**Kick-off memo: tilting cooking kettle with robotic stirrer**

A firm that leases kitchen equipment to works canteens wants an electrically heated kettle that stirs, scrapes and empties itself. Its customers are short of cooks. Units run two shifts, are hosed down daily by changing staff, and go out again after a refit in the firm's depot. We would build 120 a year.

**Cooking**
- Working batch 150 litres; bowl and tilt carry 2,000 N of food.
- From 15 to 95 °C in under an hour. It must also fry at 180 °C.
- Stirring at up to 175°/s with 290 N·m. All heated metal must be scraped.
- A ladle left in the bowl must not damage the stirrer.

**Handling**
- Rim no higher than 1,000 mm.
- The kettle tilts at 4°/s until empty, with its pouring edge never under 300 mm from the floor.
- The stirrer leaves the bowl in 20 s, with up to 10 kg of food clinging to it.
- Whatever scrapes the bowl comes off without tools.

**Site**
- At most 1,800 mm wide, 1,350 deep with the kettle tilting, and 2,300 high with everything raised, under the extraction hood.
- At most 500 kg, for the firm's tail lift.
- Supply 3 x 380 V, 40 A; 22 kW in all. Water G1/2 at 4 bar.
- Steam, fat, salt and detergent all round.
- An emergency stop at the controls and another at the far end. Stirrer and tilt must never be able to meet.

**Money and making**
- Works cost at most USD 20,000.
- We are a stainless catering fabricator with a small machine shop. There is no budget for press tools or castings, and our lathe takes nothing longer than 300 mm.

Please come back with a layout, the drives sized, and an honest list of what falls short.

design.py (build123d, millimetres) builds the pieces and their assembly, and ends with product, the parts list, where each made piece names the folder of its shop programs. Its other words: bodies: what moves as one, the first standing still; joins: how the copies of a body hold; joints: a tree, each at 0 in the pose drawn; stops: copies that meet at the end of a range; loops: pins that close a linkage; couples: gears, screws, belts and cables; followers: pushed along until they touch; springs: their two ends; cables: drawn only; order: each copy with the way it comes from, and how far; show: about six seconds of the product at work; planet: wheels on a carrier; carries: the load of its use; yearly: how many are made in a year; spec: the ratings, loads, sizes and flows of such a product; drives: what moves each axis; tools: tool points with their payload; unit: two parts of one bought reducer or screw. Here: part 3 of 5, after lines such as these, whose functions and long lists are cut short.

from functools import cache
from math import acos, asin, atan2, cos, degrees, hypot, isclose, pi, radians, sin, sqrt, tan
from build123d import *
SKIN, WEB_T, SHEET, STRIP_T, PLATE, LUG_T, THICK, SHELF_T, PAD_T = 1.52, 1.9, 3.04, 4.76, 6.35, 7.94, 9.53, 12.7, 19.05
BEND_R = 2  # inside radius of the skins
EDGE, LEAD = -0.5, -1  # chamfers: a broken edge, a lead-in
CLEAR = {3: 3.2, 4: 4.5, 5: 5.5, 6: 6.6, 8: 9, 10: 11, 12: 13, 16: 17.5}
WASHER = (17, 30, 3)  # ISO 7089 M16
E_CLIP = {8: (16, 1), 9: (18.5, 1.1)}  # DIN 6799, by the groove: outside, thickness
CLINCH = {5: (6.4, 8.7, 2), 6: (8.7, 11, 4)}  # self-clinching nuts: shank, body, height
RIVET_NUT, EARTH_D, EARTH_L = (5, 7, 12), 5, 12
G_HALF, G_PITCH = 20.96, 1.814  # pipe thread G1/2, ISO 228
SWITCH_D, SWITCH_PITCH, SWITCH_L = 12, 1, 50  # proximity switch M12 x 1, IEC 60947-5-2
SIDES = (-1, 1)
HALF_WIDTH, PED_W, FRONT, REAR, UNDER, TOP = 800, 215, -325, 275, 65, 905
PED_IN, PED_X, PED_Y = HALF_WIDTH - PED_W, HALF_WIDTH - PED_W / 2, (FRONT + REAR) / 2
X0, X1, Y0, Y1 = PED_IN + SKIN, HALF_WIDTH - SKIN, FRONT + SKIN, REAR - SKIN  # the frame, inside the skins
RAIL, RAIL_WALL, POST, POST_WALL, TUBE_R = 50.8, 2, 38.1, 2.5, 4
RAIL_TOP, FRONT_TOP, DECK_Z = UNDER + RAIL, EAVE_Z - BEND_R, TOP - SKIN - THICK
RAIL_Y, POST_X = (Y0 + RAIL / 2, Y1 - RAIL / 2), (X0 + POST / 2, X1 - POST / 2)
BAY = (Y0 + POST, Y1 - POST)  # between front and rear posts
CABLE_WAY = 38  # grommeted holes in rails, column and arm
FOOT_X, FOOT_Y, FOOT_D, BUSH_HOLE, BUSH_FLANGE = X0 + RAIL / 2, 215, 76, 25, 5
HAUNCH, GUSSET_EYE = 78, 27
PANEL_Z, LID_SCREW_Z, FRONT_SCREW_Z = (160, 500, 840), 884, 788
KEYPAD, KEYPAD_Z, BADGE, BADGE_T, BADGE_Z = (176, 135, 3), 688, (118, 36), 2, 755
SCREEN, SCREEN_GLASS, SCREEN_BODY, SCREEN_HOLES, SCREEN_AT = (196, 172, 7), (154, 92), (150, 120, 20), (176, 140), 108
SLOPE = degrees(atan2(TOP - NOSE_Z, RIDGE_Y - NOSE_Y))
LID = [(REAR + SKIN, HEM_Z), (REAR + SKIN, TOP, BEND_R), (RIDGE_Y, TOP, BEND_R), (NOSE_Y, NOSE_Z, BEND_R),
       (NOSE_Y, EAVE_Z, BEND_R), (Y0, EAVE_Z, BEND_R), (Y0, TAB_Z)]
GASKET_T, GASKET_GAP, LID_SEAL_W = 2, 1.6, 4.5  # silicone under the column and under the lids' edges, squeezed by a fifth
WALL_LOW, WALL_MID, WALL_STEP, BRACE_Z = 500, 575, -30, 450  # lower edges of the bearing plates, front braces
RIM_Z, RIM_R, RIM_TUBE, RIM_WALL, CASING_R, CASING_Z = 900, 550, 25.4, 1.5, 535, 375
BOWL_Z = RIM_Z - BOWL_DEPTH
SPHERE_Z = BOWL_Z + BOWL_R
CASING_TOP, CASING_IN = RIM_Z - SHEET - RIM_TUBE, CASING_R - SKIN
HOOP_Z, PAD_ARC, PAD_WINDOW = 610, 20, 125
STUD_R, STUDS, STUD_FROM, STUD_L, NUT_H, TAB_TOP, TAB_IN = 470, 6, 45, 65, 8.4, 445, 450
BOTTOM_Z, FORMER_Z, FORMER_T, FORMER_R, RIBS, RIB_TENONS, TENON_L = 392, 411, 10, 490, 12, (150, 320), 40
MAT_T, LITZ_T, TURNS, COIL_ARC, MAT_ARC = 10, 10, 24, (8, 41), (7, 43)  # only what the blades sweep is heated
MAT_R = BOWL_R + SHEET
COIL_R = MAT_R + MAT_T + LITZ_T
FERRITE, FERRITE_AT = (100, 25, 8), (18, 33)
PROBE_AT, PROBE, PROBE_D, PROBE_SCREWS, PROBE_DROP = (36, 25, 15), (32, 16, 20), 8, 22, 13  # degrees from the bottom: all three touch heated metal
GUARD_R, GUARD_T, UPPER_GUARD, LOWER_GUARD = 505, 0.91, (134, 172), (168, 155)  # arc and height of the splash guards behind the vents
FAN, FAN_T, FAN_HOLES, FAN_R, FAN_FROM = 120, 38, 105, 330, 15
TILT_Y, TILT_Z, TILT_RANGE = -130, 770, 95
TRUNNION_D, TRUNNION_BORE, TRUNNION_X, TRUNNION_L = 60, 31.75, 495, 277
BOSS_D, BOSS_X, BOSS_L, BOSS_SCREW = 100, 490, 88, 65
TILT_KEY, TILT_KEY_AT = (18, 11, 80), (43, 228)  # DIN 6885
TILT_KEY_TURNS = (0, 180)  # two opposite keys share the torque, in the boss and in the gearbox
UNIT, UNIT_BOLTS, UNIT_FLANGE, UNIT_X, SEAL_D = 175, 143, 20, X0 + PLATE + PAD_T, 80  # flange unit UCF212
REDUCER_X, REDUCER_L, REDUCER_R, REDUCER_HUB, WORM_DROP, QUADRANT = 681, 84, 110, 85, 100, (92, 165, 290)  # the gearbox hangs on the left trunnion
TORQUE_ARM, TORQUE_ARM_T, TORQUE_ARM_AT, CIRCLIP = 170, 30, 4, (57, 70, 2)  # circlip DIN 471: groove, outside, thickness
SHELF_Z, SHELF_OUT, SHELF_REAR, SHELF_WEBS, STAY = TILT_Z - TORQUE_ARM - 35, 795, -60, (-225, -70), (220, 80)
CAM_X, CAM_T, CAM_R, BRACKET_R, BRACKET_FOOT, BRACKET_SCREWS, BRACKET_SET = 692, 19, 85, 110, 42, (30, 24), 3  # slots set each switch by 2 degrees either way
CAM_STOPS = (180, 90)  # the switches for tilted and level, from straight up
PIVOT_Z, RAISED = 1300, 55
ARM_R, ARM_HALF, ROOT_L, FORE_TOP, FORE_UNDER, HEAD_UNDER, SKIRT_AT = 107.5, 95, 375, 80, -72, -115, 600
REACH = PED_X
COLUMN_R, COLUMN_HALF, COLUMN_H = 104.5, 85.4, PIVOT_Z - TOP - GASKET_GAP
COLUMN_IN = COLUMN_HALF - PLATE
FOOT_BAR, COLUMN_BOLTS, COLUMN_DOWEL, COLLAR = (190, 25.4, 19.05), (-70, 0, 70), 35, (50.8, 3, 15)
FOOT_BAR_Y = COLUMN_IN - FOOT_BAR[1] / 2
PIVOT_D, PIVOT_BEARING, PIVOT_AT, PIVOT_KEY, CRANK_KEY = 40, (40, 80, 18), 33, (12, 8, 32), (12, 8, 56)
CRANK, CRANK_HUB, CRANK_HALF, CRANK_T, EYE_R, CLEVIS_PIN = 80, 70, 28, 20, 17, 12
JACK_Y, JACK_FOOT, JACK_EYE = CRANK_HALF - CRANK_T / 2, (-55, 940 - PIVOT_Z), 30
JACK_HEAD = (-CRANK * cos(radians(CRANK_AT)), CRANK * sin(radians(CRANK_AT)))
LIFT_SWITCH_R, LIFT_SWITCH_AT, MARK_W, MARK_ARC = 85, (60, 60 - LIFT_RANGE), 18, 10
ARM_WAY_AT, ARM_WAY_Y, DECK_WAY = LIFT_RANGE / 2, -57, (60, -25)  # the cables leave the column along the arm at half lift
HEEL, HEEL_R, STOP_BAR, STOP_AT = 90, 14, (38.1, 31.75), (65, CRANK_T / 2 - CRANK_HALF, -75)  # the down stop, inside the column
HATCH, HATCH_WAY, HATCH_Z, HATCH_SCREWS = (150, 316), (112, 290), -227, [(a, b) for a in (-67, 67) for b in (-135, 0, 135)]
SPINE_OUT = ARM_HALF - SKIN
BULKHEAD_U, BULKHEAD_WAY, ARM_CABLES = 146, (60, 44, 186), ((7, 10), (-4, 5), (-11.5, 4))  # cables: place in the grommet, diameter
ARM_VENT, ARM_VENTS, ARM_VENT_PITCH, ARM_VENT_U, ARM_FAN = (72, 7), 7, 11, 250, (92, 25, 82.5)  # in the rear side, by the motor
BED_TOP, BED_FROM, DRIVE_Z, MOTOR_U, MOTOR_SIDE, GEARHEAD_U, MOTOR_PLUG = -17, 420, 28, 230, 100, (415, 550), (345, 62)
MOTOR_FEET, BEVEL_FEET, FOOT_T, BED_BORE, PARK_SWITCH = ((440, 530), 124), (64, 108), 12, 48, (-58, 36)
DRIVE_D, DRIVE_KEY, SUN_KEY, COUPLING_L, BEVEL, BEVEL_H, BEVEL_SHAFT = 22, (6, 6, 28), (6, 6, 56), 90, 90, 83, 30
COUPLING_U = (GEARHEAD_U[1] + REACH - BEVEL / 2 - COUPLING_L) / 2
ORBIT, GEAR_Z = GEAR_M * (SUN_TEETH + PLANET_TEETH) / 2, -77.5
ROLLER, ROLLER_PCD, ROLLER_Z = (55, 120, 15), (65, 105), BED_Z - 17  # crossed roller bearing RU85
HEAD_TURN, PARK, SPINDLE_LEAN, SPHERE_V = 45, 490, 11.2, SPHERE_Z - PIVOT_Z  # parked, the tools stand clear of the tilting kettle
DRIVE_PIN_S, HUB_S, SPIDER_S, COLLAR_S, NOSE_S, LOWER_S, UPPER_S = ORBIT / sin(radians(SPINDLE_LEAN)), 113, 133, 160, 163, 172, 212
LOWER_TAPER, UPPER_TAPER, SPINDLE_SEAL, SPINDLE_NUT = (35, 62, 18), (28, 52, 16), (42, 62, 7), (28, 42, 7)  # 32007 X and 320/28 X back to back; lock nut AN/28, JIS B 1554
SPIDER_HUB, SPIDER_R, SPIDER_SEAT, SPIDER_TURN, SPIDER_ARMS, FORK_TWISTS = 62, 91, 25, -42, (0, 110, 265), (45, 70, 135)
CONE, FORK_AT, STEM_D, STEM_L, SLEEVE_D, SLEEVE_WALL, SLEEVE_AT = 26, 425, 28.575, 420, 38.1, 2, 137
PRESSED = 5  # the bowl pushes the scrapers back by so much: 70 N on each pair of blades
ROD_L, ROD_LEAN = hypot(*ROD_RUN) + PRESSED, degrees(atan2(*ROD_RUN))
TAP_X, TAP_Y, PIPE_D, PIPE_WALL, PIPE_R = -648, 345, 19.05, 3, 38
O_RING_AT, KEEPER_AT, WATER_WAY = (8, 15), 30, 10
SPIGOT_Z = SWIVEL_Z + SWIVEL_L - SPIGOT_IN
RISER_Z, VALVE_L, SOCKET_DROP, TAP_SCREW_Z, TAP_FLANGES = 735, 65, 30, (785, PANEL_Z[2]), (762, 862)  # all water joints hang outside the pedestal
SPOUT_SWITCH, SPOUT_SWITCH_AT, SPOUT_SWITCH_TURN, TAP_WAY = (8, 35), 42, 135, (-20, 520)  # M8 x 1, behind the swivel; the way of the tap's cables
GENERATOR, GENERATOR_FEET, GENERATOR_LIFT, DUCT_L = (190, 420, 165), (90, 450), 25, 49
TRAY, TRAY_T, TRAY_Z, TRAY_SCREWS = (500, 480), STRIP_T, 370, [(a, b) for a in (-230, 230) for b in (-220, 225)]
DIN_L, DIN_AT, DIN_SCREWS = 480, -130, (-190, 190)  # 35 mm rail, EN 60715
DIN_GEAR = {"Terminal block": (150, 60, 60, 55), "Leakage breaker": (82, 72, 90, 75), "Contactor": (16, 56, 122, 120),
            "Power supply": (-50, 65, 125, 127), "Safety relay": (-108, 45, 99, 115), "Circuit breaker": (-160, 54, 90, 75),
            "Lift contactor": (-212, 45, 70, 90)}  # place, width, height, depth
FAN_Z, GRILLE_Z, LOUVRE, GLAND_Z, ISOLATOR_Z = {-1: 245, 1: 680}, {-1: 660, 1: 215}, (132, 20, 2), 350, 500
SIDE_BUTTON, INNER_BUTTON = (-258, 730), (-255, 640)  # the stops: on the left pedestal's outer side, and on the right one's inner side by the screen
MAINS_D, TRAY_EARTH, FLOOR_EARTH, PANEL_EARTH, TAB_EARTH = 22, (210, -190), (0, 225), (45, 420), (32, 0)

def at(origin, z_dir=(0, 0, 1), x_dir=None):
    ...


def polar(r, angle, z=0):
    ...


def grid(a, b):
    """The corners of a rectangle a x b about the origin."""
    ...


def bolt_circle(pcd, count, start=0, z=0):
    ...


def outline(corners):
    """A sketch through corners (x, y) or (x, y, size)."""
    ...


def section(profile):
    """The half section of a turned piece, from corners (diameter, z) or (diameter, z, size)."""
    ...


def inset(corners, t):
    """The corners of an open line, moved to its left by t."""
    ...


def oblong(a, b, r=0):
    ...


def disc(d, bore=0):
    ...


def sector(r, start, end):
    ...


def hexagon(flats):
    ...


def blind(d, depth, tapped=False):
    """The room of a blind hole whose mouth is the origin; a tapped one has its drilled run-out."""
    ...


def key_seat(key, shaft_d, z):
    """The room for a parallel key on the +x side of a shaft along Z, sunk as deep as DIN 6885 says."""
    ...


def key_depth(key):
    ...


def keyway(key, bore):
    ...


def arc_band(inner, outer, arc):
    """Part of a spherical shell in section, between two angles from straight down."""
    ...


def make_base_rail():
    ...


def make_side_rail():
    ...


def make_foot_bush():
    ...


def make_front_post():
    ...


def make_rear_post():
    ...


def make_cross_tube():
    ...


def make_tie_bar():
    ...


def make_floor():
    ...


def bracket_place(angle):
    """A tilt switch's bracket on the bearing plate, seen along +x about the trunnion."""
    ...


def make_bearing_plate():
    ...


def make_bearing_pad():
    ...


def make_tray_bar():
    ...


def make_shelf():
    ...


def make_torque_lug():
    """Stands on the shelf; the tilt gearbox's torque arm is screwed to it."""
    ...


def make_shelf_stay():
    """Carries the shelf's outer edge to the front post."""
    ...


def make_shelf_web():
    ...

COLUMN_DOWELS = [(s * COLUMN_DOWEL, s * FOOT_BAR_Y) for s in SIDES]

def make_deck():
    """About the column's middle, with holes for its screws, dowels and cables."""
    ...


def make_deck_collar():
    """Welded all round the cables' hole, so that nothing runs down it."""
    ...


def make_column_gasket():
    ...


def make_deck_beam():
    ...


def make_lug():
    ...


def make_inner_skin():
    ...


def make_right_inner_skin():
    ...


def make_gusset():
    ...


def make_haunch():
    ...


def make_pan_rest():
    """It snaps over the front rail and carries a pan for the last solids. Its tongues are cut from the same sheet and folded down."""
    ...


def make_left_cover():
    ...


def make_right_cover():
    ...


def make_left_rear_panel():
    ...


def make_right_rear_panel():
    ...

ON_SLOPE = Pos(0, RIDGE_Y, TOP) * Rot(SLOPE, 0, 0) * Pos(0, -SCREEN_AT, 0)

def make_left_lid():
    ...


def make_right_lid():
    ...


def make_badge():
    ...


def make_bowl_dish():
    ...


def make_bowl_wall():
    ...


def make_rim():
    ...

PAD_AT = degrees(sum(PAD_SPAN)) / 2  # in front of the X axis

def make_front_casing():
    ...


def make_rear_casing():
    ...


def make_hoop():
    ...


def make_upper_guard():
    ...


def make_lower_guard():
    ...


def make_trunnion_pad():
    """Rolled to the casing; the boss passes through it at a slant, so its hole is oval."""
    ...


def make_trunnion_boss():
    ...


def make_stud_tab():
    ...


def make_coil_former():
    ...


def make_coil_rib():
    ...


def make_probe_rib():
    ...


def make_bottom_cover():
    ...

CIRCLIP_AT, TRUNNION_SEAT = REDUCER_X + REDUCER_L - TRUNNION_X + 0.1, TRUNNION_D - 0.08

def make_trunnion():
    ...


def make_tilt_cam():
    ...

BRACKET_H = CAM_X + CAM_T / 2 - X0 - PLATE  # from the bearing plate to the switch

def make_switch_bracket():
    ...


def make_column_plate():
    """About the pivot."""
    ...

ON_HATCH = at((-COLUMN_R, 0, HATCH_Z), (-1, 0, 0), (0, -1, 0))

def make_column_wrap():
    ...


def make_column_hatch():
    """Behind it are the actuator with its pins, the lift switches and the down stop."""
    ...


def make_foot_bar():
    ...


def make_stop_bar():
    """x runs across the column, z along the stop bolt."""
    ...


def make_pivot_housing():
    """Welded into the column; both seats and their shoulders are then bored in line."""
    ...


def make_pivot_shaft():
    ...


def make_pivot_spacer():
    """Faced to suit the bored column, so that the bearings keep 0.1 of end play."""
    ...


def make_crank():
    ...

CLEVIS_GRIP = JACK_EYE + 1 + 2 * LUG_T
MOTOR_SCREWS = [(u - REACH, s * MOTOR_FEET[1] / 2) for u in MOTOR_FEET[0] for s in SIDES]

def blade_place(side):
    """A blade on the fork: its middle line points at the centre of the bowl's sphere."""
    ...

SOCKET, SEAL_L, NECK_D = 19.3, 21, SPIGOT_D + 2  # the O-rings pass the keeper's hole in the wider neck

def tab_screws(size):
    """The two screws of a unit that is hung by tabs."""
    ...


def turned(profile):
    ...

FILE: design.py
@cache
def screw(standard, d, length):
    head, high, key = {"ISO4762": {4: (7, 4, 3), 5: (8.5, 5, 4), 6: (10, 6, 5), 8: (13, 8, 6), 10: (16, 10, 8), 16: (24, 16, 14)},
                       "ISO7380": {3: (5.7, 1.65, 2), 4: (7.6, 2.2, 2.5), 5: (9.5, 2.75, 3), 6: (10.5, 3.3, 4), 8: (14, 4.4, 5)},
                       "ISO10642": {5: (11.2, 0, 3)}, "ISO4026": {5: (5, 0, 2.5), 10: (10, 0, 5)}, "ISO4017": {12: (18, 7.5, 0)}}[standard][d]
    crown = {"ISO4762": [(d, 0), (head, 0), (head, high, -d / 12)], "ISO7380": [(d, 0), (head, 0), (head, 0.15 * high), (0.88 * head, 0.45 * high), (0.45 * head, high)],
             "ISO10642": [(d, (d - head) / 2), (head, 0)], "ISO4026": [(d, 0)], "ISO4017": [(d, 0), (d, high)]}[standard]
    with BuildPart() as part:
        revolve(section([(0, -length), (d, -length, -min(0.6, d / 8)), *crown, (0, high)]), Axis.Z)
        if key:
            extrude(Pos(0, 0, high) * hexagon(key), -(0.55 * high or 0.4 * d), mode=Mode.SUBTRACT)
        else:
            extrude(hexagon(head), high)
    return part.part


def nut(d, flats, height):
    with BuildPart() as part:
        extrude(hexagon(flats), height)
        Hole(d / 2)
    return part.part


def lock_nut():
    with BuildPart() as part:
        extrude(hexagon(7), 3.2)
        revolve(section([(0, 0), (6.6, 0), (6.6, 5, 0.5), (0, 5)]), Axis.Z)
        Hole(4 / 2)
    return part.part


def dome_nut():
    with BuildPart() as part:
        extrude(hexagon(8), 4)
        revolve(section([(0, 0), (7.6, 0), (7.6, 10, 3.6), (0, 10)]), Axis.Z)
        extrude(disc(5), 6, mode=Mode.SUBTRACT)
    return part.part


def clinch_nut(d):
    shank, body, height = CLINCH[d]
    return turned([(d, -0.9), (shank, -0.9), (shank, 0), (body, 0), (body, height), (d, height)])


def earth_stud():
    return turned([(0, 0), (EARTH_D, 0), (EARTH_D, EARTH_L, -0.6), (0, EARTH_L)])


def stud(d, length):
    return turned([(0, -length), (d, -length, -0.6), (d, 0), (0, 0)])


def dowel(d, length):
    return turned([(0, 0), (d, 0, -d / 10), (d, length, -d / 10), (0, length)])


def ring(bore, outside, width):
    return turned([(bore, 0), (outside, 0), (outside, width), (bore, width)])


# Bearings are two plain rings, without their balls or rollers
def inner_ring(bearing):
    bore, outside, width = bearing
    return ring(bore, bore + 0.32 * (outside - bore), width)


def outer_ring(bearing):
    bore, outside, width = bearing
    return ring(bore + 0.32 * (outside - bore) + 0.6, outside, width)


def lip_seal(bore, outside, width):
    return turned([(bore, 0), (outside, 0, EDGE), (outside, width), (outside - 3, width), (outside - 3, 2), (bore + 3, 2), (bore + 3, width - 1), (bore, width - 1)])


def parallel_key(key):
    with BuildPart() as part:
        extrude(oblong(key[2], key[0], key[0] / 2), key[1])
    return part.part


def e_clip(d):
    outside, t = E_CLIP[d]
    gap = d / 2 - 0.7
    with BuildPart() as clip:
        extrude(disc(outside, d), t)
        extrude(outline([(0, -gap), (4, -gap), (10, -6), (10, 6), (4, gap), (0, gap)]), t, mode=Mode.SUBTRACT)
    return clip.part


def circlip():
    with BuildPart() as clip:
        extrude(disc(CIRCLIP[1], CIRCLIP[0]), CIRCLIP[2])
        extrude(sector(CIRCLIP[1], -4, 4), CIRCLIP[2], mode=Mode.SUBTRACT)
        with Locations(*(polar((CIRCLIP[0] + CIRCLIP[1]) / 4, s * 10) for s in SIDES)):
            Hole(2.5 / 2)
    return clip.part


def slotted_nut():
    with BuildPart() as part:
        extrude(disc(SPINDLE_NUT[1], SPINDLE_NUT[0]), SPINDLE_NUT[2])
        with PolarLocations(SPINDLE_NUT[1] / 2, 4, 45):
            Box(4, 5, 2 * SPINDLE_NUT[2], mode=Mode.SUBTRACT)
    return part.part


def o_ring(bore):
    with BuildPart() as part:
        Torus(bore / 2 + 1, 1)
    return part.part


def lid_seal():
    """As it lies under the lid, from the rear bend to the nose."""
    _, rear, ridge, nose, *_ = inset(LID, SKIN)
    top = [(rear[0] - 2 * BEND_R, rear[1]), ridge, tuple(Vector(nose) + Vector(polar(2 * BEND_R, SLOPE)))[:2]]
    with BuildPart() as strip:
        extrude(outline(top + [(y, z - GASKET_T) for y, z in top[::-1]]), LID_SEAL_W)
    return strip.part


def grommet(wall, holes=((0, CABLE_WAY - 7),)):
    """Its groove begins at z = 0; holes: the place and diameter of what passes."""
    lip = CABLE_WAY + 6
    with BuildPart() as part:
        revolve(section([(0, -2), (lip, -2, EDGE), (lip, 0), (CABLE_WAY, 0), (CABLE_WAY, wall), (lip, wall), (lip, wall + 2, EDGE), (0, wall + 2)]), Axis.Z)
        for y, d in holes:
            with Locations((0, y)):
                Hole(d / 2 + 0.5)
    return part.part


def levelling_foot():
    with BuildPart() as foot:
        revolve(section([(0, 0), (FOOT_D, 0, 2), (FOOT_D, 8, 3), (30, 20), (16, 20), (16, 100, LEAD), (0, 100)]), Axis.Z)
        extrude(Pos(0, 0, 20) * hexagon(17), 10)
    return foot.part


# ================================================================ bought units
def flange_unit_housing():
    with BuildPart() as housing:
        extrude(oblong(UNIT, UNIT, 16), UNIT_FLANGE)
        revolve(section([(0, 0), (134, 0), (126, 48, 6), (0, 48)]), Axis.Z)
        Hole(84.4 / 2)
        with Locations(*grid(UNIT_BOLTS, UNIT_BOLTS)):
            Hole(19 / 2)
    return housing.part


INSERT_SCREW = 59


def flange_unit_insert():
    with BuildPart() as insert:
        revolve(section([(TRUNNION_D, 3.6), (84, 3.6), (84, 46), (78, 46), (78, 68.7, LEAD), (TRUNNION_D, 68.7)]), Axis.Z)
        with Locations(at((39, 0, INSERT_SCREW), (1, 0, 0))):
            Hole(10 / 2, 12)
    return insert.part


FIRST_STAGE, FIRST_OFFSET, TILT_MOTOR_L = (120, 144, 92), 50, 335
TILT_MOTOR_AXIS = at((-WORM_DROP, REDUCER_R + FIRST_STAGE[2] / 2, REDUCER_L / 2 - FIRST_OFFSET), (-1, 0, 0), (0, 0, 1))


def tilt_gearmotor():
    """About its hollow shaft, x up: the closed case of the wheel with its two stop faces, the worm's barrel, the first stage, and the brake motor hanging from it."""
    middle, case_l = REDUCER_L / 2, REDUCER_L - 2 * TORQUE_ARM_AT
    reach, first, last = QUADRANT
    with BuildPart() as unit:
        revolve(section([(0, TORQUE_ARM_AT), (2 * REDUCER_R, TORQUE_ARM_AT, 10), (2 * REDUCER_R, TORQUE_ARM_AT + case_l, 10), (0, TORQUE_ARM_AT + case_l)]), Axis.Z)
        extrude(Plane.XZ * Pos(-WORM_DROP, middle) * oblong(76, case_l - 2, 20), REDUCER_R, both=True)
        extrude(Pos(0, 0, TORQUE_ARM_AT) * outline([(-WORM_DROP + 20, -60), (-WORM_DROP + 20, 60), (-TORQUE_ARM - 25, 22, 18), (-TORQUE_ARM - 25, -22, 18)]), TORQUE_ARM_T, dir=(0, 0, 1))
        extrude(Plane.XZ.offset(-REDUCER_R) * Pos(-WORM_DROP, middle - 12) * oblong(*FIRST_STAGE[:2], 14), -FIRST_STAGE[2])
        revolve(TILT_MOTOR_AXIS * section([(0, 55), (70, 55), (70, 72), (120, 72), (120, 90), (112, 90), (112, 240), (130, 240), (130, TILT_MOTOR_L, 14), (0, TILT_MOTOR_L)]), TILT_MOTOR_AXIS.z_axis)
        with Locations(TILT_MOTOR_AXIS * Pos(0, 0, 165)):
            with PolarLocations(59, 16, 11.25):
                Box(12, 3, 140)
            with Locations((0, 80, -20)):
                Box(76, 50, 76)
        Hole(REDUCER_HUB / 2 + 0.2)
        extrude(Pos(0, 0, middle) * sector(reach + 1, first - TILT_RANGE, last), 16, both=True, mode=Mode.SUBTRACT)
        with Locations((-TORQUE_ARM, 0)):
            Hole(CLEAR[16] / 2)  # in a rubber bush
    return unit.part


def tilt_quadrant():
    """The gearbox's hollow shaft and wheel; the teeth aren't drawn."""
    with BuildPart() as shaft:
        extrude(disc(REDUCER_HUB), REDUCER_L)
        extrude(Pos(0, 0, REDUCER_L / 2) * sector(*QUADRANT), 15, both=True)
        revolve(section([(0, 0), (TRUNNION_D + 2, 0), (TRUNNION_D, 1), (TRUNNION_D, REDUCER_L), (0, REDUCER_L)]), Axis.Z, mode=Mode.SUBTRACT)
        for turn in TILT_KEY_TURNS:
            extrude(Rot(0, 0, turn) * keyway(TILT_KEY, TRUNNION_D), REDUCER_L, mode=Mode.SUBTRACT)
    return shaft.part


def hollow_shaft(bore, outside, length, key):
    with BuildPart() as shaft:
        extrude(disc(outside, bore), length)
        extrude(keyway(key, bore), length, mode=Mode.SUBTRACT)
    return shaft.part


JACK_TUBE = 253


def actuator_case():
    """About its tail pin, the screw along z and the motor on +x."""
    with BuildPart() as case:
        extrude(Plane.XZ * outline([(-16, -16, 16), (16, -16, 16), (16, 28), (-16, 28)]), JACK_EYE / 2, both=True)
        extrude(Pos(42, 0, 26) * oblong(148, 70, 30), 66)
        extrude(Pos(0, 0, 90) * disc(48), JACK_TUBE - 90)
        extrude(Pos(78, 0, 90) * disc(64), 115)
        extrude(Pos(0, 0, JACK_TUBE) * disc(30.2), -160, mode=Mode.SUBTRACT)
        extrude(Plane.XZ * disc(CLEVIS_PIN), JACK_EYE, both=True, mode=Mode.SUBTRACT)
    return case.part


def actuator_rod():
    """About its clevis pin."""
    with BuildPart() as rod:
        extrude(Plane.XZ * outline([(-15, -55), (15, -55), (15, 15, 15), (-15, 15, 15)]), CLEVIS_GRIP / 2, both=True)
        extrude(Pos(0, 0, -47) * oblong(40, CRANK_T + 0.6), 65, mode=Mode.SUBTRACT)
        extrude(Pos(0, 0, -55) * disc(30), -155)
        extrude(Plane.XZ * disc(CLEVIS_PIN), CLEVIS_GRIP, both=True, mode=Mode.SUBTRACT)
    return rod.part


def stirrer_gearmotor():
    """Along x as in the arm, about its shaft's axis: a servo motor of frame 100 with its plug, and a gearhead of frame 90 on feet."""
    foot = BED_TOP - DRIVE_Z
    with BuildPart() as unit:
        extrude(Plane.YZ.offset(MOTOR_U) * oblong(MOTOR_SIDE - 12, MOTOR_SIDE - 12, 20), 35)
        extrude(Plane.YZ.offset(MOTOR_U + 35) * oblong(MOTOR_SIDE, MOTOR_SIDE, -12), GEARHEAD_U[0] - MOTOR_U - 35)
        with Locations((MOTOR_PLUG[0] + 20, MOTOR_PLUG[1] - 1, -DRIVE_Z)):
            Box(40, 26, 24)
        extrude(Plane.YZ.offset(GEARHEAD_U[0]) * oblong(-2 * foot, -2 * foot, 14), GEARHEAD_U[1] - GEARHEAD_U[0])
        extrude(Pos(sum(MOTOR_FEET[0]) / 2, 0, foot) * oblong(118, MOTOR_FEET[1] + 24, 6), FOOT_T)
        with Locations(*((REACH + x, y) for x, y in MOTOR_SCREWS)):
            Hole(CLEAR[8] / 2)
        extrude(Plane.YZ.offset(GEARHEAD_U[1]) * disc(DRIVE_D + 0.4), -40, mode=Mode.SUBTRACT)
    return unit.part


COUPLING_HUB, COUPLING_SCREWS = 48, (16, COUPLING_L - 16)


def jaw_coupling():
    """Two hubs and their elastic spider as one piece."""
    with BuildPart() as unit:
        revolve(section([(DRIVE_D, 0, EDGE), (COUPLING_HUB, 0, LEAD), (COUPLING_HUB, 28), (65, 28, LEAD), (65, COUPLING_L - 28, LEAD), (COUPLING_HUB, COUPLING_L - 28),
                         (COUPLING_HUB, COUPLING_L, LEAD), (DRIVE_D, COUPLING_L, EDGE)]), Axis.Z)
        extrude(keyway(DRIVE_KEY, DRIVE_D), COUPLING_L, mode=Mode.SUBTRACT)
        with Locations(*(at((COUPLING_HUB / 2, 0, z), (1, 0, 0)) for z in COUPLING_SCREWS)):
            Hole(5 / 2, 14)
    return unit.part


STUB_KEY_AT = COUPLING_U + COUPLING_SCREWS[0] - GEARHEAD_U[1]


def keyed_stub(inside):
    """A gearbox's shaft end: z = 0 is the housing's face."""
    with BuildPart() as stub:
        revolve(section([(0, -inside), (DRIVE_D - 0.02, -inside), (DRIVE_D - 0.02, 39, LEAD), (0, 39)]), Axis.Z)
        add(key_seat(DRIVE_KEY, DRIVE_D, STUB_KEY_AT), mode=Mode.SUBTRACT)
    return stub.part


def bevel_gearbox():
    with BuildPart() as box:
        extrude(oblong(BEVEL, BEVEL, 6), BEVEL_H)
        extrude(oblong(BEVEL, BEVEL_FEET[1] + 22, 6), FOOT_T)
        extrude(disc(BED_BORE - 0.05), -4)
        Hole(BEVEL_SHAFT / 2 + 0.2)
        with Locations(*grid(*BEVEL_FEET)):
            Hole(CLEAR[8] / 2)
        extrude(Plane.YZ * Pos(0, DRIVE_Z - BED_TOP) * disc(DRIVE_D + 0.4), -BEVEL, mode=Mode.SUBTRACT)
    return box.part


def roller_inner():
    with BuildPart() as part:
        extrude(disc(84.4, ROLLER[0]), ROLLER[2])
        with PolarLocations(ROLLER_PCD[0] / 2, 8):
            Hole(5 / 2)
    return part.part


ROLLER_SINK = 5.4


def roller_outer():
    with BuildPart() as part:
        extrude(disc(ROLLER[1], 85), ROLLER[2])
        with Locations(*bolt_circle(ROLLER_PCD[1], 8, 0, ROLLER[2])):
            CounterBoreHole(CLEAR[5] / 2, 9.5 / 2, ROLLER_SINK)
    return part.part


def proximity_switch(d=SWITCH_D, length=SWITCH_L):
    """Its sensing face is the origin; a keyed plug is at its tail."""
    return turned([(0, 0), (d, 0, EDGE), (d, length - 10), (d - 2.5, length - 10), (d - 2.5, length), (0, length)])


PROBE_L = COIL_R + PROBE_DROP - sqrt(MAT_R ** 2 - ((FORMER_T + PROBE[1] - PROBE_D) / 2) ** 2)
PROBE_TURN = 360 * (RIBS - 2) / RIBS
PROBE_SEATS = [Rot(0, 0, PROBE_TURN) * Rot(0, -a, 0) * Pos(0, FORMER_T / 2, -COIL_R - PROBE_DROP) for a in PROBE_AT]  # about the centre of the bowl's sphere


def bowl_probe():
    """Its side y = 0 lies on the rib; the sprung tip stands up between two turns of the coil."""
    with BuildPart() as probe:
        extrude(Plane.XZ * oblong(PROBE[0], PROBE[2], 3), -PROBE[1])
        extrude(Pos(0, PROBE[1] / 2) * disc(PROBE_D), PROBE_L)
        with Locations(*(at((s * PROBE_SCREWS / 2, 0, 0), (0, 1, 0)) for s in SIDES)):
            Hole(CLEAR[4] / 2)
    return probe.part

def probe_ways(d):
    return [Solid.make_cylinder(d / 2, 2 * PROBE_L, Plane(seat * Pos(0, PROBE[1] / 2))) for seat in PROBE_SEATS]


def litz_coil():
    """Close-wound turns, about the centre of the bowl's sphere."""
    pitch = (COIL_ARC[1] - COIL_ARC[0]) / TURNS
    with BuildPart() as coil:
        revolve(arc_band(COIL_R - LITZ_T, COIL_R, COIL_ARC), Axis.Z)
        gaps = [Plane.XZ * Rot(0, 0, COIL_ARC[0] + k * pitch) * outline([(0, 3 - COIL_R), (-2, -1 - COIL_R), (2, -1 - COIL_R)]) for k in range(1, TURNS)]
        revolve(Sketch(gaps), Axis.Z, mode=Mode.SUBTRACT)
        add(probe_ways(PROBE_D + 4), mode=Mode.SUBTRACT)  # the turns are laid round the probes
    return coil.part


def insulation_mat():
    with BuildPart() as mat:
        revolve(arc_band(MAT_R, MAT_R + MAT_T, MAT_ARC), Axis.Z)
        add(probe_ways(PROBE_D + 14), mode=Mode.SUBTRACT)
    return mat.part


def slab(size, r=0):
    with BuildPart() as part:
        extrude(oblong(*size[:2], r), size[2])
    return part.part


def fan(side=FAN, t=FAN_T, holes=FAN_HOLES):
    with BuildPart() as part:
        extrude(oblong(side, side, 6), t)
        extrude(disc(side - 5, 0.4 * side), t, mode=Mode.SUBTRACT)
        with Locations((0, 0, t / 2)):
            with PolarLocations(side / 3 + 1, 5):
                Box(0.3 * side, 0.22 * side, 1.5, rotation=(40, 0, 0))
        with Locations(*grid(holes, holes)):
            Hole(4.3 / 2)
    return part.part


def louvre():
    """y is down; the filter mat behind the slats isn't drawn."""
    side, deep, base = LOUVRE
    with BuildPart() as part:
        extrude(oblong(side, side, 6), deep)
        extrude(Pos(0, 0, base) * oblong(side - 6, side - 6, 3), deep, mode=Mode.SUBTRACT)
        Hole((FAN - 5) / 2)
        with Locations((0, 0, deep - 7)):
            with GridLocations(0, 13, 1, 9):
                Box(side - 4, 17, 1.5, rotation=(45, 0, 0))
        with Locations(*((*p, deep) for p in grid(FAN_HOLES, FAN_HOLES))):
            CounterBoreHole(CLEAR[4] / 2, 9 / 2, deep - base)
    return part.part


def fan_duct():
    with BuildPart() as part:
        extrude(oblong(FAN, FAN, 6), LOUVRE[2])
        extrude(disc(FAN - 2), DUCT_L)
        Hole((FAN - 5) / 2)
        with Locations(*grid(FAN_HOLES, FAN_HOLES)):
            Hole(CLEAR[4] / 2)
    return part.part


def generator():
    """Rectifier and resonant inverter round a tunnel heat sink that lies in line with the fan; it stands on two feet, clear of the floor's slots."""
    width, length, height = GENERATOR
    with BuildPart() as unit:
        extrude(Pos(0, 0, GENERATOR_LIFT) * oblong(width, length, 3), height)
        for s in SIDES:
            extrude(Pos(0, s * (length / 2 - 10)) * oblong(GENERATOR_FEET[0] + 40, 20), GENERATOR_LIFT)
            extrude(Pos(0, s * (GENERATOR_FEET[1] / 2 - 5)) * oblong(GENERATOR_FEET[0] + 40, 34, 4), 3)
        with Locations((0, 0, FAN_Z[-1] - RAIL_TOP - SHEET)):
            with GridLocations(9, 0, 12, 1):
                Box(6.5, length, 104, mode=Mode.SUBTRACT)
        with Locations(*((0, s * (length / 2 - 30), GENERATOR_LIFT + height + 8) for s in SIDES)):
            Box(110, 26, 16)
        with Locations(*grid(*GENERATOR_FEET)):
            Hole(CLEAR[6] / 2)
    return unit.part


def din_rail():
    hat = [(-17.5, 6.5), (-13.5, 6.5), (-13.5, 0), (13.5, 0), (13.5, 6.5), (17.5, 6.5), (17.5, 7.5), (12.5, 7.5), (12.5, 1), (-12.5, 1), (-12.5, 7.5), (-17.5, 7.5)]
    with BuildPart() as rail:
        extrude(Plane.YZ * outline(hat), DIN_L / 2, both=True)
        with Locations(*((a, 0) for a in DIN_SCREWS)):
            Hole(CLEAR[4] / 2)
    return rail.part


def din_unit(name):
    _, width, height, depth = DIN_GEAR[name]
    half, nose = height / 2, height / 4
    side = [(-half, 5), (-17, 5), (-17, 6.5), (-17.5, 6.5), (-17.5, 7.5), (17.5, 7.5), (17.5, 6.5), (17, 6.5), (17, 5), (half, 5),
            (half, depth - 20), (nose, depth - 20), (nose, depth), (-nose, depth), (-nose, depth - 20), (-half, depth - 20)]
    with BuildPart() as unit:
        extrude(Plane.YZ * outline(side), width / 2, both=True)
    return unit.part


def hung_unit(size):
    with BuildPart() as unit:
        extrude(oblong(*size[:2], 4), size[2])
        extrude(oblong(size[0] - 20, size[1] + 32, 4), 3)
        extrude(Pos(0, size[1] / 5, size[2]) * oblong(size[0] - 20, size[1] / 3, 3), -2, mode=Mode.SUBTRACT)
        with Locations(*tab_screws(size)):
            Hole(CLEAR[4] / 2)
    return unit.part


def touchscreen():
    with BuildPart() as unit:
        extrude(oblong(*SCREEN[:2], 5), SCREEN[2])
        extrude(oblong(*SCREEN_BODY[:2], 2), -SCREEN_BODY[2])
        extrude(Pos(0, 0, SCREEN[2]) * oblong(*SCREEN_GLASS), -2, mode=Mode.SUBTRACT)
        with Locations(*(at((*p, 0), (0, 0, -1)) for p in grid(*SCREEN_HOLES))):
            add(blind(4, 5), mode=Mode.SUBTRACT)
    return unit.part


def keypad():
    with BuildPart() as unit:
        extrude(oblong(*KEYPAD[:2], 4), KEYPAD[2])
        extrude(Pos(0, 28, KEYPAD[2]) * oblong(140, 46, 3), -0.8, mode=Mode.SUBTRACT)
        with Locations((0, -34, KEYPAD[2])):
            with GridLocations(36, 0, 4, 1):
                Cylinder(11, 1.6)
    return unit.part


def stop_button():
    return turned([(0, -16), (22, -16), (22, 0), (30, 0), (30, 10), (20, 10), (20, 18), (40, 18), (40, 29, 8), (0, 29)])


def isolator_handle():
    with BuildPart() as handle:
        extrude(oblong(64, 64, 6), 8)
        extrude(disc(22), -16)
        extrude(disc(46), 16)
        extrude(oblong(12, 56, 5), 32)
    return handle.part


def switch_body(size):
    """What screws on a 22 mm device behind the panel."""
    with BuildPart() as body:
        extrude(oblong(*size[:2], 4), size[2])
        extrude(disc(22), 18, mode=Mode.SUBTRACT)
    return body.part


def gland():
    with BuildPart() as part:
        revolve(section([(0, -13), (40, -13), (40, 0), (44, 0), (44, 36, 8), (0, 36)]), Axis.Z)
        extrude(hexagon(46), 8)
        Hole(MAINS_D / 2)
    return part.part


def water_unit(head):
    """An in-line fitting: G1/2 male at the top, female at the foot, its coil or sensor on -x."""
    with BuildPart() as unit:
        revolve(section([(0, -VALVE_L), (28, -VALVE_L, LEAD), (28, -VALVE_L + 14), (34, -VALVE_L + 18), (34, -10), (28, -6), (28, 0), (G_HALF, 0), (G_HALF, 11), (0, 11)]), Axis.Z)
        if head:
            extrude(at((0, 0, -28), (-1, 0, 0), (0, 0, 1)) * oblong(32, 30, 6), head)
        Hole(WATER_WAY / 2)
        extrude(Pos(0, 0, -VALVE_L) * disc(G_HALF), 13, mode=Mode.SUBTRACT)
    return unit.part


def press_socket():
    """The riser ends at z = 0; below is a female G1/2."""
    return turned([(G_HALF, -SOCKET_DROP), (27, -SOCKET_DROP, LEAD), (27, 22, LEAD), (PIPE_D, 22), (PIPE_D, 0), (WATER_WAY, 0), (WATER_WAY, 13 - SOCKET_DROP), (G_HALF, 13 - SOCKET_DROP)])


# ================================================================ where things stand
UP, DOWN, RIGHT, LEFT, BACK, FORE = (0, 0, 1), (0, 0, -1), (1, 0, 0), (-1, 0, 0), (0, 1, 0), (0, -1, 0)
YZ, XZ, FLIP = Plane.YZ.location, Plane.XZ.location, Rot(180, 0, 0)
WALL_FACE, FLOOR_TOP = X0 + PLATE, RAIL_TOP + SHEET
TRAY_BACK = Pos(WALL_FACE, PED_Y, TRAY_Z) * YZ
ON_TRAY = TRAY_BACK * Pos(0, 0, TRAY_T)
BRACKETS = [Pos(WALL_FACE, TILT_Y, TILT_Z) * YZ * bracket_place(a) for a in CAM_STOPS]
STUD_PLACES = [Rot(0, 0, STUD_FROM + 360 * k / STUDS) * Pos(STUD_R, 0, 0) for k in range(STUDS)]
RIB_PLACES = [Rot(0, 0, PROBE_TURN + 360 * (k + 1) / RIBS) * Pos(0, FORMER_T / 2, FORMER_Z + FORMER_T) * XZ for k in range(RIBS)]  # the last carries the probes
PROBES = [Pos(0, 0, SPHERE_Z) * seat for seat in PROBE_SEATS]
COIL_FANS = [Rot(0, 0, FAN_FROM + a) * Pos(FAN_R, 0, BOTTOM_Z + SKIN) for a in (0, 180)]
PANEL_FANS = [at((s * PED_X, Y1, FAN_Z[s]), FORE, RIGHT) for s in SIDES]
LOUVRES = [at((s * PED_X, REAR, heights[s]), BACK, RIGHT) for heights in (FAN_Z, GRILLE_Z) for s in SIDES]
FAN_SEATS = [*(p * Pos(0, 0, FAN_T + LOUVRE[2] * (p is PANEL_FANS[0])) for p in COIL_FANS + PANEL_FANS), *(p * Pos(0, 0, -SKIN) * FLIP for p in LOUVRES[2:])]  # where the nuts bear
TAP_GROMMET = at((TAP_WAY[0] - PED_X, Y1, TAP_WAY[1]), BACK, RIGHT)
BUTTONS = [at((-HALF_WIDTH, *SIDE_BUTTON), LEFT, BACK), at((PED_IN, *INNER_BUTTON), LEFT, BACK)]
ISOLATOR, GLAND = (at((PED_X, REAR, z), BACK, RIGHT) for z in (ISOLATOR_Z, GLAND_Z))
BUTTON_BODY, ISOLATOR_BODY = (30, 40, 50), (52, 70, 90)
ON_SCREEN = Pos(PED_X, 0, 0) * ON_SLOPE
EARTHS = [(TRAY_BACK * Pos(*TRAY_EARTH), TRAY_T), (Pos(PED_X, PED_Y, RAIL_TOP) * Pos(*FLOOR_EARTH), SHEET),  # each stud, and the sheet that it passes
          (Pos(PED_X, REAR, 0) * XZ * Pos(*PANEL_EARTH), SKIN), (STUD_PLACES[-1] * Pos(*TAB_EARTH, TAB_TOP) * FLIP, STRIP_T)]

PIVOT = Pos(PED_X, 0, PIVOT_Z)
JACK_WAY = Vector(JACK_HEAD[0] - JACK_FOOT[0], 0, JACK_HEAD[1] - JACK_FOOT[1]).normalized()
JACK_CASE, JACK_ROD = (PIVOT * at((x, JACK_Y, z), JACK_WAY, Vector(BACK).cross(JACK_WAY)) for x, z in (JACK_FOOT, JACK_HEAD))
CLEVISES = [at(p.position + Vector(0, -CLEVIS_GRIP / 2), BACK, RIGHT) for p in (JACK_CASE, JACK_ROD)]
ON_STOP = PIVOT * at(STOP_AT, RIGHT, BACK)
LIFT_SWITCHES = [PIVOT * Pos(0, -COLUMN_HALF, 0) * XZ * Pos(*polar(LIFT_SWITCH_R, a)) * FLIP for a in LIFT_SWITCH_AT]
ARM = PIVOT * Rot(0, RAISED, 0) * Rot(0, 0, 180)
BULKHEAD = ARM * Pos(BULKHEAD_U, 0, 0) * YZ
COLUMN_WAY = PIVOT * Pos(0, ARM_WAY_Y, 0) * Rot(0, ARM_WAY_AT - 90, 0)
ON_ARM_FAN = ARM * at((ARM_VENT_U, -SPINE_OUT, 0), BACK, RIGHT)
SERVICE = [ARM * at((ROOT_L, -s * ARM_HALF, 0), (0, -s, 0), RIGHT) for s in SIDES]
DRIVE = ARM * at((0, 0, DRIVE_Z), RIGHT, UP)
STUBS = [DRIVE * Pos(0, 0, GEARHEAD_U[1]), DRIVE * Pos(0, 0, REACH - BEVEL / 2) * FLIP]
HEAD = ARM * Pos(REACH, 0, 0)
TURNED = HEAD * Rot(0, 0, HEAD_TURN)
PLANETS = [TURNED * Rot(0, 0, a) * Pos(ORBIT, 0, 0) for a in (0, 180)]
LEANING = TURNED * Pos(0, 0, SPHERE_V) * Rot(0, SPINDLE_LEAN, 0)
PIN_ENDS = [LEANING * at((0, 0, DRIVE_PIN_S), (s, 0, 0), DOWN) for s in SIDES]  # inner, outer
SPIDER = LEANING * Rot(0, 0, SPIDER_TURN)
RODS = [SPIDER * Rot(0, 0, a) * Pos(SPIDER_R, 0, SPIDER_S) * Rot(0, -ROD_LEAN, 0) * FLIP for a in SPIDER_ARMS]
EXTENDED = Pos(PRESSED * sin(radians(ROD_LEAN)), 0, -PRESSED * cos(radians(ROD_LEAN)))
FORKS = [SPIDER * Rot(0, 0, a) * EXTENDED * Rot(0, -CONE, 0) * Pos(0, 0, -FORK_AT) * Rot(0, 0, twist) for a, twist in zip(SPIDER_ARMS, FORK_TWISTS)]
BLADES = [fork * blade_place(s) for fork in FORKS for s in SIDES]
ON_SPIGOT = Pos(TAP_X, TAP_Y, SPIGOT_Z)
ON_SPOUT_SWITCH = ON_SPIGOT * at(polar(NECK_D / 2 + 0.3, SPOUT_SWITCH_TURN, SPOUT_SWITCH_AT), polar(1, SPOUT_SWITCH_TURN))
TAP_CABLES = ((-9, 5), (0, 5), (9, 4))


def on_tilt(side, x):
    """On the tilt axis, x from the middle, z outward; the set screws face the fitter's key."""
    return at((side * x, TILT_Y, TILT_Z), (side, 0, 0), UP if side < 0 else BACK)


def on_pivot(side, y):
    """On the lift axis, y from the middle, z outward and the keyway along the crank."""
    return PIVOT * at((0, side * y, 0), (0, side, 0), (JACK_HEAD[0], 0, JACK_HEAD[1]))


def radial(r, z=0):
    return at((r, 0, z), RIGHT, UP)


def keyed(key, shaft_d, z):
    return radial(shaft_d / 2 - key_depth(key), z)


def on_trunnion(side, z, turn=0):
    """A key in one of a trunnion's seats."""
    return on_tilt(side, TRUNNION_X) * Rot(0, 0, turn) * keyed(TILT_KEY, TRUNNION_D, z)


def on_key(key, shaft_d, z, length):
    """A set screw whose tip bears on a key."""
    return keyed(key, shaft_d, z) * Pos(0, 0, key[1] + length)


def around(places, points):
    return [place * Pos(*p) for place in places for p in points]


def placed(piece, places):
    return [place * piece for place in places]


if __name__ == "__main__":
    assembly = Compound(children=[
        *placed(make_base_rail(), [at((0, y, UNDER + RAIL / 2), RIGHT, UP) for y in RAIL_Y]),  # Base rail
        *placed(make_side_rail(), [at((s * x, PED_Y, UNDER + RAIL / 2), BACK, UP) for x in (FOOT_X, X1 - RAIL / 2) for s in SIDES]),  # Side rail
        *placed(make_foot_bush(), [Pos(x, PED_Y + y, UNDER) for x, y in grid(2 * FOOT_X, 2 * FOOT_Y)]),  # Foot bush
        *placed(levelling_foot(), [Pos(x, PED_Y + y, 0) for x, y in grid(2 * FOOT_X, 2 * FOOT_Y)]),  # Levelling foot
        *placed(nut(16, 24, 8), [Pos(x, PED_Y + y, UNDER - BUSH_FLANGE) * FLIP for x, y in grid(2 * FOOT_X, 2 * FOOT_Y)]),  # Foot nut
        *placed(make_front_post(), [Pos(s * x, Y0 + POST / 2, RAIL_TOP) for s in SIDES for x in POST_X]),  # Front post
        *placed(make_rear_post(), [Pos(s * x, Y1 - POST / 2, RAIL_TOP) for s in SIDES for x in POST_X]),  # Rear post
        *placed(ring(*RIVET_NUT), [at((s * x, Y1, z), FORE) for s in SIDES for x in POST_X for z in (*PANEL_Z, LID_SCREW_Z)] + [at((-POST_X[0], Y1, TAP_SCREW_Z[0]), FORE)]),  # Rivet nut
        *placed(make_cross_tube(), [Pos(s * PED_X, y, z) * YZ for s in SIDES for y, z in ((Y0 + POST / 2, BRACE_Z), (Y1 - POST / 2, DECK_Z - POST / 2))]),  # Cross tube
        *placed(make_tie_bar(), [at((s * PED_X, Y0 + SKIN, FRONT_SCREW_Z), BACK, RIGHT) for s in SIDES]),  # Tie bar
        *placed(make_floor(), [Pos(s * PED_X, PED_Y, RAIL_TOP) for s in SIDES]),  # Floor
        *placed(make_bearing_plate(), [Pos(x, 0, 0) * YZ for x in (-WALL_FACE, X0)]),  # Bearing plate
        *placed(make_bearing_pad(), [on_tilt(s, WALL_FACE) for s in SIDES]),  # Bearing pad
        Pos(X0, PED_Y, TRAY_Z + TRAY_SCREWS[0][1]) * YZ * make_tray_bar(),  # Tray bar-1
        Pos(0, 0, SHELF_Z - SHELF_T) * make_shelf(),  # Shelf-1
        *placed(make_shelf_web(), [Pos(-WALL_FACE, y, SHELF_Z - SHELF_T) * XZ for y in SHELF_WEBS]),  # Shelf web
        Pos(2 - SHELF_OUT, BAY[0], SHELF_Z - SHELF_T) * YZ * make_shelf_stay(),  # Shelf stay-1
        Pos(-REDUCER_X - TORQUE_ARM_AT, TILT_Y, TILT_Z - TORQUE_ARM) * YZ * make_torque_lug(),  # Torque lug-1
        Pos(X1 - PLATE, 0, 0) * YZ * make_deck_beam(),  # Deck beam-1
        Pos(PED_X, 0, DECK_Z) * make_deck(),  # Deck-1
        Pos(PED_X, 0, TOP - SKIN) * Pos(*DECK_WAY) * make_deck_collar(),  # Deck collar-1
        *placed(dowel(8, 20), around([Pos(PED_X, 0, DECK_Z)], COLUMN_DOWELS)),  # Column dowel
        *placed(make_lug(), [CLEVISES[0] * Pos(0, 0, z) * Rot(0, 0, 180) for z in (0, CLEVIS_GRIP - LUG_T)]),  # Lug
        Pos(-X0, 0, 0) * YZ * make_inner_skin(),  # Inner skin-1
        Pos(PED_IN, 0, 0) * YZ * make_right_inner_skin(),  # Right inner skin-1
        *placed(make_gusset(), [at((s * PED_IN, y - s * STRIP_T / 2, RAIL_TOP), (0, s, 0), (-s, 0, 0)) for s in SIDES for y in (Y0 + 2 * TUBE_R, Y1 - 2 * TUBE_R)]),  # Gusset
        *placed(make_haunch(), [at((s * (PED_IN - HAUNCH / 2), PED_Y, RAIL_TOP + HAUNCH / 2), (-s, 0, 1), (s, 0, 1)) for s in SIDES]),  # Haunch
        Pos(0, RAIL_Y[0], RAIL_TOP) * make_pan_rest(),  # Pan rest-1
        Pos(-PED_X, 0, 0) * make_left_cover(),  # Left cover-1
        Pos(PED_X, 0, 0) * make_right_cover(),  # Right cover-1
        Pos(-PED_X, REAR, 0) * XZ * make_left_rear_panel(),  # Left rear panel-1
        Pos(PED_X, REAR, 0) * XZ * make_right_rear_panel(),  # Right rear panel-1
        Pos(-PED_X, 0, 0) * make_left_lid(),  # Left lid-1
        Pos(PED_X, 0, 0) * make_right_lid(),  # Right lid-1
        *placed(lid_seal(), [Pos(s * PED_X + x, 0, 0) * YZ for s in SIDES for x in (-PED_W / 2, PED_W / 2 - LID_SEAL_W)]),  # Lid seal
        Pos(PED_X, 0, TOP) * make_column_gasket(),  # Column gasket-1
        Pos(PED_X, FRONT, BADGE_Z) * XZ * make_badge(),  # Badge-1
        *placed(screw("ISO7380", 5, 16), [at((s * POST_X[0], REAR, z), BACK) for s, heights in ((-1, PANEL_Z[:2]), (1, PANEL_Z)) for z in heights]),  # Panel screw
        *placed(screw("ISO7380", 5, 16), [at((s * x, REAR + SKIN, LID_SCREW_Z), BACK) for s in SIDES for x in POST_X]),  # Lid screw
        *placed(screw("ISO7380", 5, 16), [at((s * POST_X[1], REAR + SKIN, z), BACK) for s in SIDES for z in PANEL_Z]),  # Cover screw
        *placed(screw("ISO7380", 5, 10), [at((s * PED_X, FRONT, FRONT_SCREW_Z), FORE) for s in SIDES]),  # Front screw

        Pos(0, 0, BOWL_Z) * make_bowl_dish(),  # Bowl dish-1
        Pos(0, 0, BOWL_Z) * make_bowl_wall(),  # Bowl wall-1
        Pos(0, 0, CASING_TOP + RIM_TUBE / 2) * make_rim(),  # Rim-1
        Pos(0, 0, CASING_Z) * Rot(0, 0, -90) * make_front_casing(),  # Front casing-1
        Pos(0, 0, CASING_Z) * Rot(0, 0, 90) * make_rear_casing(),  # Rear casing-1
        Pos(0, 0, HOOP_Z) * make_hoop(),  # Hoop-1
        *placed(make_upper_guard(), [Pos(0, 0, HOOP_Z + POST) * Rot(0, 0, s * 90) for s in SIDES]),  # Upper guard
        *placed(make_lower_guard(), [Pos(0, 0, HOOP_Z - LOWER_GUARD[1]) * Rot(0, 0, s * 90) for s in SIDES]),  # Lower guard
        *placed(make_trunnion_pad(), [Pos(0, 0, TILT_Z) * Rot(0, 0, s * (90 - PAD_AT) - 90) for s in SIDES]),  # Trunnion pad
        *placed(make_trunnion_boss(), [on_tilt(s, BOSS_X) for s in SIDES]),  # Trunnion boss
        *placed(make_stud_tab(), around(STUD_PLACES, [(0, 0, TAB_TOP - STRIP_T)])),  # Stud tab
        *placed(stud(10, STUD_L), around(STUD_PLACES, [(0, 0, TAB_TOP)])),  # Coil stud
        *placed(nut(10, 16, NUT_H), [p * Pos(0, 0, z) for z in (FORMER_Z + FORMER_T, FORMER_Z - NUT_H, BOTTOM_Z + SKIN, BOTTOM_Z - NUT_H) for p in STUD_PLACES]),  # Coil nut
        Pos(0, 0, FORMER_Z) * make_coil_former(),  # Coil former-1
        *placed(make_coil_rib(), RIB_PLACES[:-1]),  # Coil rib
        RIB_PLACES[-1] * make_probe_rib(),  # Probe rib-1
        *placed(slab(FERRITE), [p * Pos(0, SPHERE_Z - FORMER_Z - FORMER_T, FORMER_T) * Rot(0, 0, a) * Pos(0, -COIL_R - FERRITE[1] / 2 - 1) for p in RIB_PLACES for a in FERRITE_AT]),  # Ferrite bar
        Pos(0, 0, SPHERE_Z) * litz_coil(),  # Induction coil-1
        Pos(0, 0, SPHERE_Z) * insulation_mat(),  # Insulation mat-1
        *placed(bowl_probe(), PROBES),  # Bowl probe
        *placed(screw("ISO4762", 4, 25), [p * at((s * PROBE_SCREWS / 2, PROBE[1], 0), BACK) for p in PROBES for s in SIDES]),  # Probe screw
        Pos(0, 0, BOTTOM_Z) * make_bottom_cover(),  # Bottom cover-1
        *placed(fan(), COIL_FANS + PANEL_FANS[1:]),  # Fan
        PANEL_FANS[0] * fan(),  # Generator fan-1
        PANEL_FANS[0] * Pos(0, 0, FAN_T) * fan_duct(),  # Fan duct-1
        *placed(louvre(), LOUVRES),  # Louvre
        *placed(screw("ISO4762", 4, 50), around([p * Pos(0, 0, -SKIN) * FLIP for p in COIL_FANS] + around(LOUVRES[:2], [(0, 0, LOUVRE[2])]), grid(FAN_HOLES, FAN_HOLES))),  # Fan screw
        *placed(screw("ISO4762", 4, 10), around(around(LOUVRES[2:], [(0, 0, LOUVRE[2])]), grid(FAN_HOLES, FAN_HOLES))),  # Louvre screw
        *placed(lock_nut(), around(FAN_SEATS, grid(FAN_HOLES, FAN_HOLES)) + around([ON_ARM_FAN * Pos(0, 0, ARM_FAN[1])], grid(ARM_FAN[2], ARM_FAN[2]))),  # Fan nut

        *placed(make_trunnion(), [on_tilt(s, TRUNNION_X) for s in SIDES]),  # Trunnion
        *placed(parallel_key(TILT_KEY), [on_trunnion(-1, z, turn) for z in TILT_KEY_AT for turn in TILT_KEY_TURNS] + [on_trunnion(1, TILT_KEY_AT[1])]),  # Tilt key
        *placed(screw("ISO4026", 10, 16), [on_tilt(s, x) * on_key(TILT_KEY, TRUNNION_D, 0, 16) for s, x in ((-1, BOSS_X + BOSS_SCREW), (1, CAM_X + CAM_T / 2))]),  # Key screw
        on_tilt(1, BOSS_X + BOSS_SCREW) * keyed(TILT_KEY, TRUNNION_D, 0) * Pos(0, 0, 25) * screw("ISO4026", 10, 25),  # Trunnion screw-1
        *placed(lip_seal(TRUNNION_D, SEAL_D, 8), [on_tilt(s, WALL_FACE) for s in SIDES]),  # Trunnion seal
        *placed(flange_unit_housing(), [on_tilt(s, UNIT_X) for s in SIDES]),  # Flange unit
        *placed(flange_unit_insert(), [on_tilt(s, UNIT_X) for s in SIDES]),  # Flange unit insert
        *placed(screw("ISO4026", 10, 10), [on_tilt(s, UNIT_X) * radial(TRUNNION_SEAT / 2 + 10, INSERT_SCREW) for s in SIDES]),  # Insert screw
        *placed(ring(*WASHER), around([on_tilt(s, UNIT_X + UNIT_FLANGE) for s in SIDES], grid(UNIT_BOLTS, UNIT_BOLTS))),  # Flange unit washer
        *placed(screw("ISO4762", 16, 40), around([on_tilt(s, UNIT_X + UNIT_FLANGE + WASHER[2]) for s in SIDES], grid(UNIT_BOLTS, UNIT_BOLTS))),  # Flange unit screw
        on_tilt(-1, REDUCER_X) * tilt_gearmotor(),  # Tilt gearmotor-1
        on_tilt(-1, REDUCER_X) * tilt_quadrant(),  # Tilt gearmotor shaft-1
        on_tilt(-1, TRUNNION_X + CIRCLIP_AT) * circlip(),  # Trunnion clip-1
        on_tilt(-1, REDUCER_X + TORQUE_ARM_AT + TORQUE_ARM_T) * Pos(-TORQUE_ARM, 0) * screw("ISO4762", 16, 50),  # Torque screw-1
        on_tilt(1, CAM_X) * make_tilt_cam(),  # Tilt cam-1
        *placed(make_switch_bracket(), BRACKETS),  # Switch bracket
        *placed(screw("ISO4762", 5, 8), around(BRACKETS, [(BRACKET_SCREWS[0], s * BRACKET_SCREWS[1] / 2, SHEET) for s in SIDES])),  # Bracket screw
        BRACKETS[0] * radial(CAM_R + 2 - BRACKET_R, BRACKET_H) * proximity_switch(),  # Tilt switch-1
        BRACKETS[1] * radial(CAM_R + 2 - BRACKET_R, BRACKET_H) * proximity_switch(),  # Level switch-1
        *placed(nut(SWITCH_D, 18, 6), [p * radial(x, BRACKET_H) for p in BRACKETS for x in (-6, SHEET)] + [HEAD * Pos(*PARK_SWITCH, BED_TOP)] + around(LIFT_SWITCHES, [(0, 0, PLATE)])),  # Switch nut

        *placed(make_column_plate(), [PIVOT * at((0, s * COLUMN_IN, 0), (0, s, 0), (-s, 0, 0)) for s in SIDES]),  # Column plate
        PIVOT * make_column_wrap(),  # Column wrap-1
        *placed(make_foot_bar(), [at((PED_X, s * FOOT_BAR_Y, TOP - SKIN), UP, (s, 0, 0)) for s in SIDES]),  # Foot bar
        *placed(screw("ISO4762", 10, 25), [at((PED_X + x, s * FOOT_BAR_Y, DECK_Z), DOWN) for s in SIDES for x in COLUMN_BOLTS]),  # Column screw
        ON_STOP * Pos(-STOP_AT[1], 0) * make_stop_bar(),  # Stop bar-1
        ON_STOP * Pos(0, 0, CRANK_HUB / 2 + 7.5 - STOP_AT[0]) * FLIP * screw("ISO4017", 12, 50),  # Stop bolt-1
        ON_STOP * FLIP * nut(12, 18, 10.8),  # Stop nut-1
        PIVOT * ON_HATCH * make_column_hatch(),  # Column hatch-1
        *placed(clinch_nut(5), [PIVOT * ON_HATCH * Pos(*p, -SHEET) * FLIP for p in HATCH_SCREWS]),  # Hatch nut
        *placed(screw("ISO7380", 5, 8), [PIVOT * ON_HATCH * Pos(*p, SKIN) for p in HATCH_SCREWS]),  # Hatch screw
        *placed(proximity_switch(), LIFT_SWITCHES),  # Lift switch
        *placed(make_pivot_housing(), [PIVOT * at((0, 0, 0), (0, s, 0), RIGHT) for s in SIDES]),  # Pivot housing
        *placed(inner_ring(PIVOT_BEARING), [on_pivot(s, PIVOT_AT) for s in SIDES]),  # Pivot bearing inner
        *placed(outer_ring(PIVOT_BEARING), [on_pivot(s, PIVOT_AT) for s in SIDES]),  # Pivot bearing outer
        on_pivot(1, 0) * make_pivot_shaft(),  # Pivot shaft-1
        *placed(make_pivot_spacer(), [on_pivot(s, CRANK_HALF) for s in SIDES]),  # Pivot spacer
        on_pivot(-1, -CRANK_HALF) * make_crank(),  # Crank-1

        on_pivot(1, 0) * keyed(CRANK_KEY, PIVOT_D, 0) * parallel_key(CRANK_KEY),  # Crank key-1
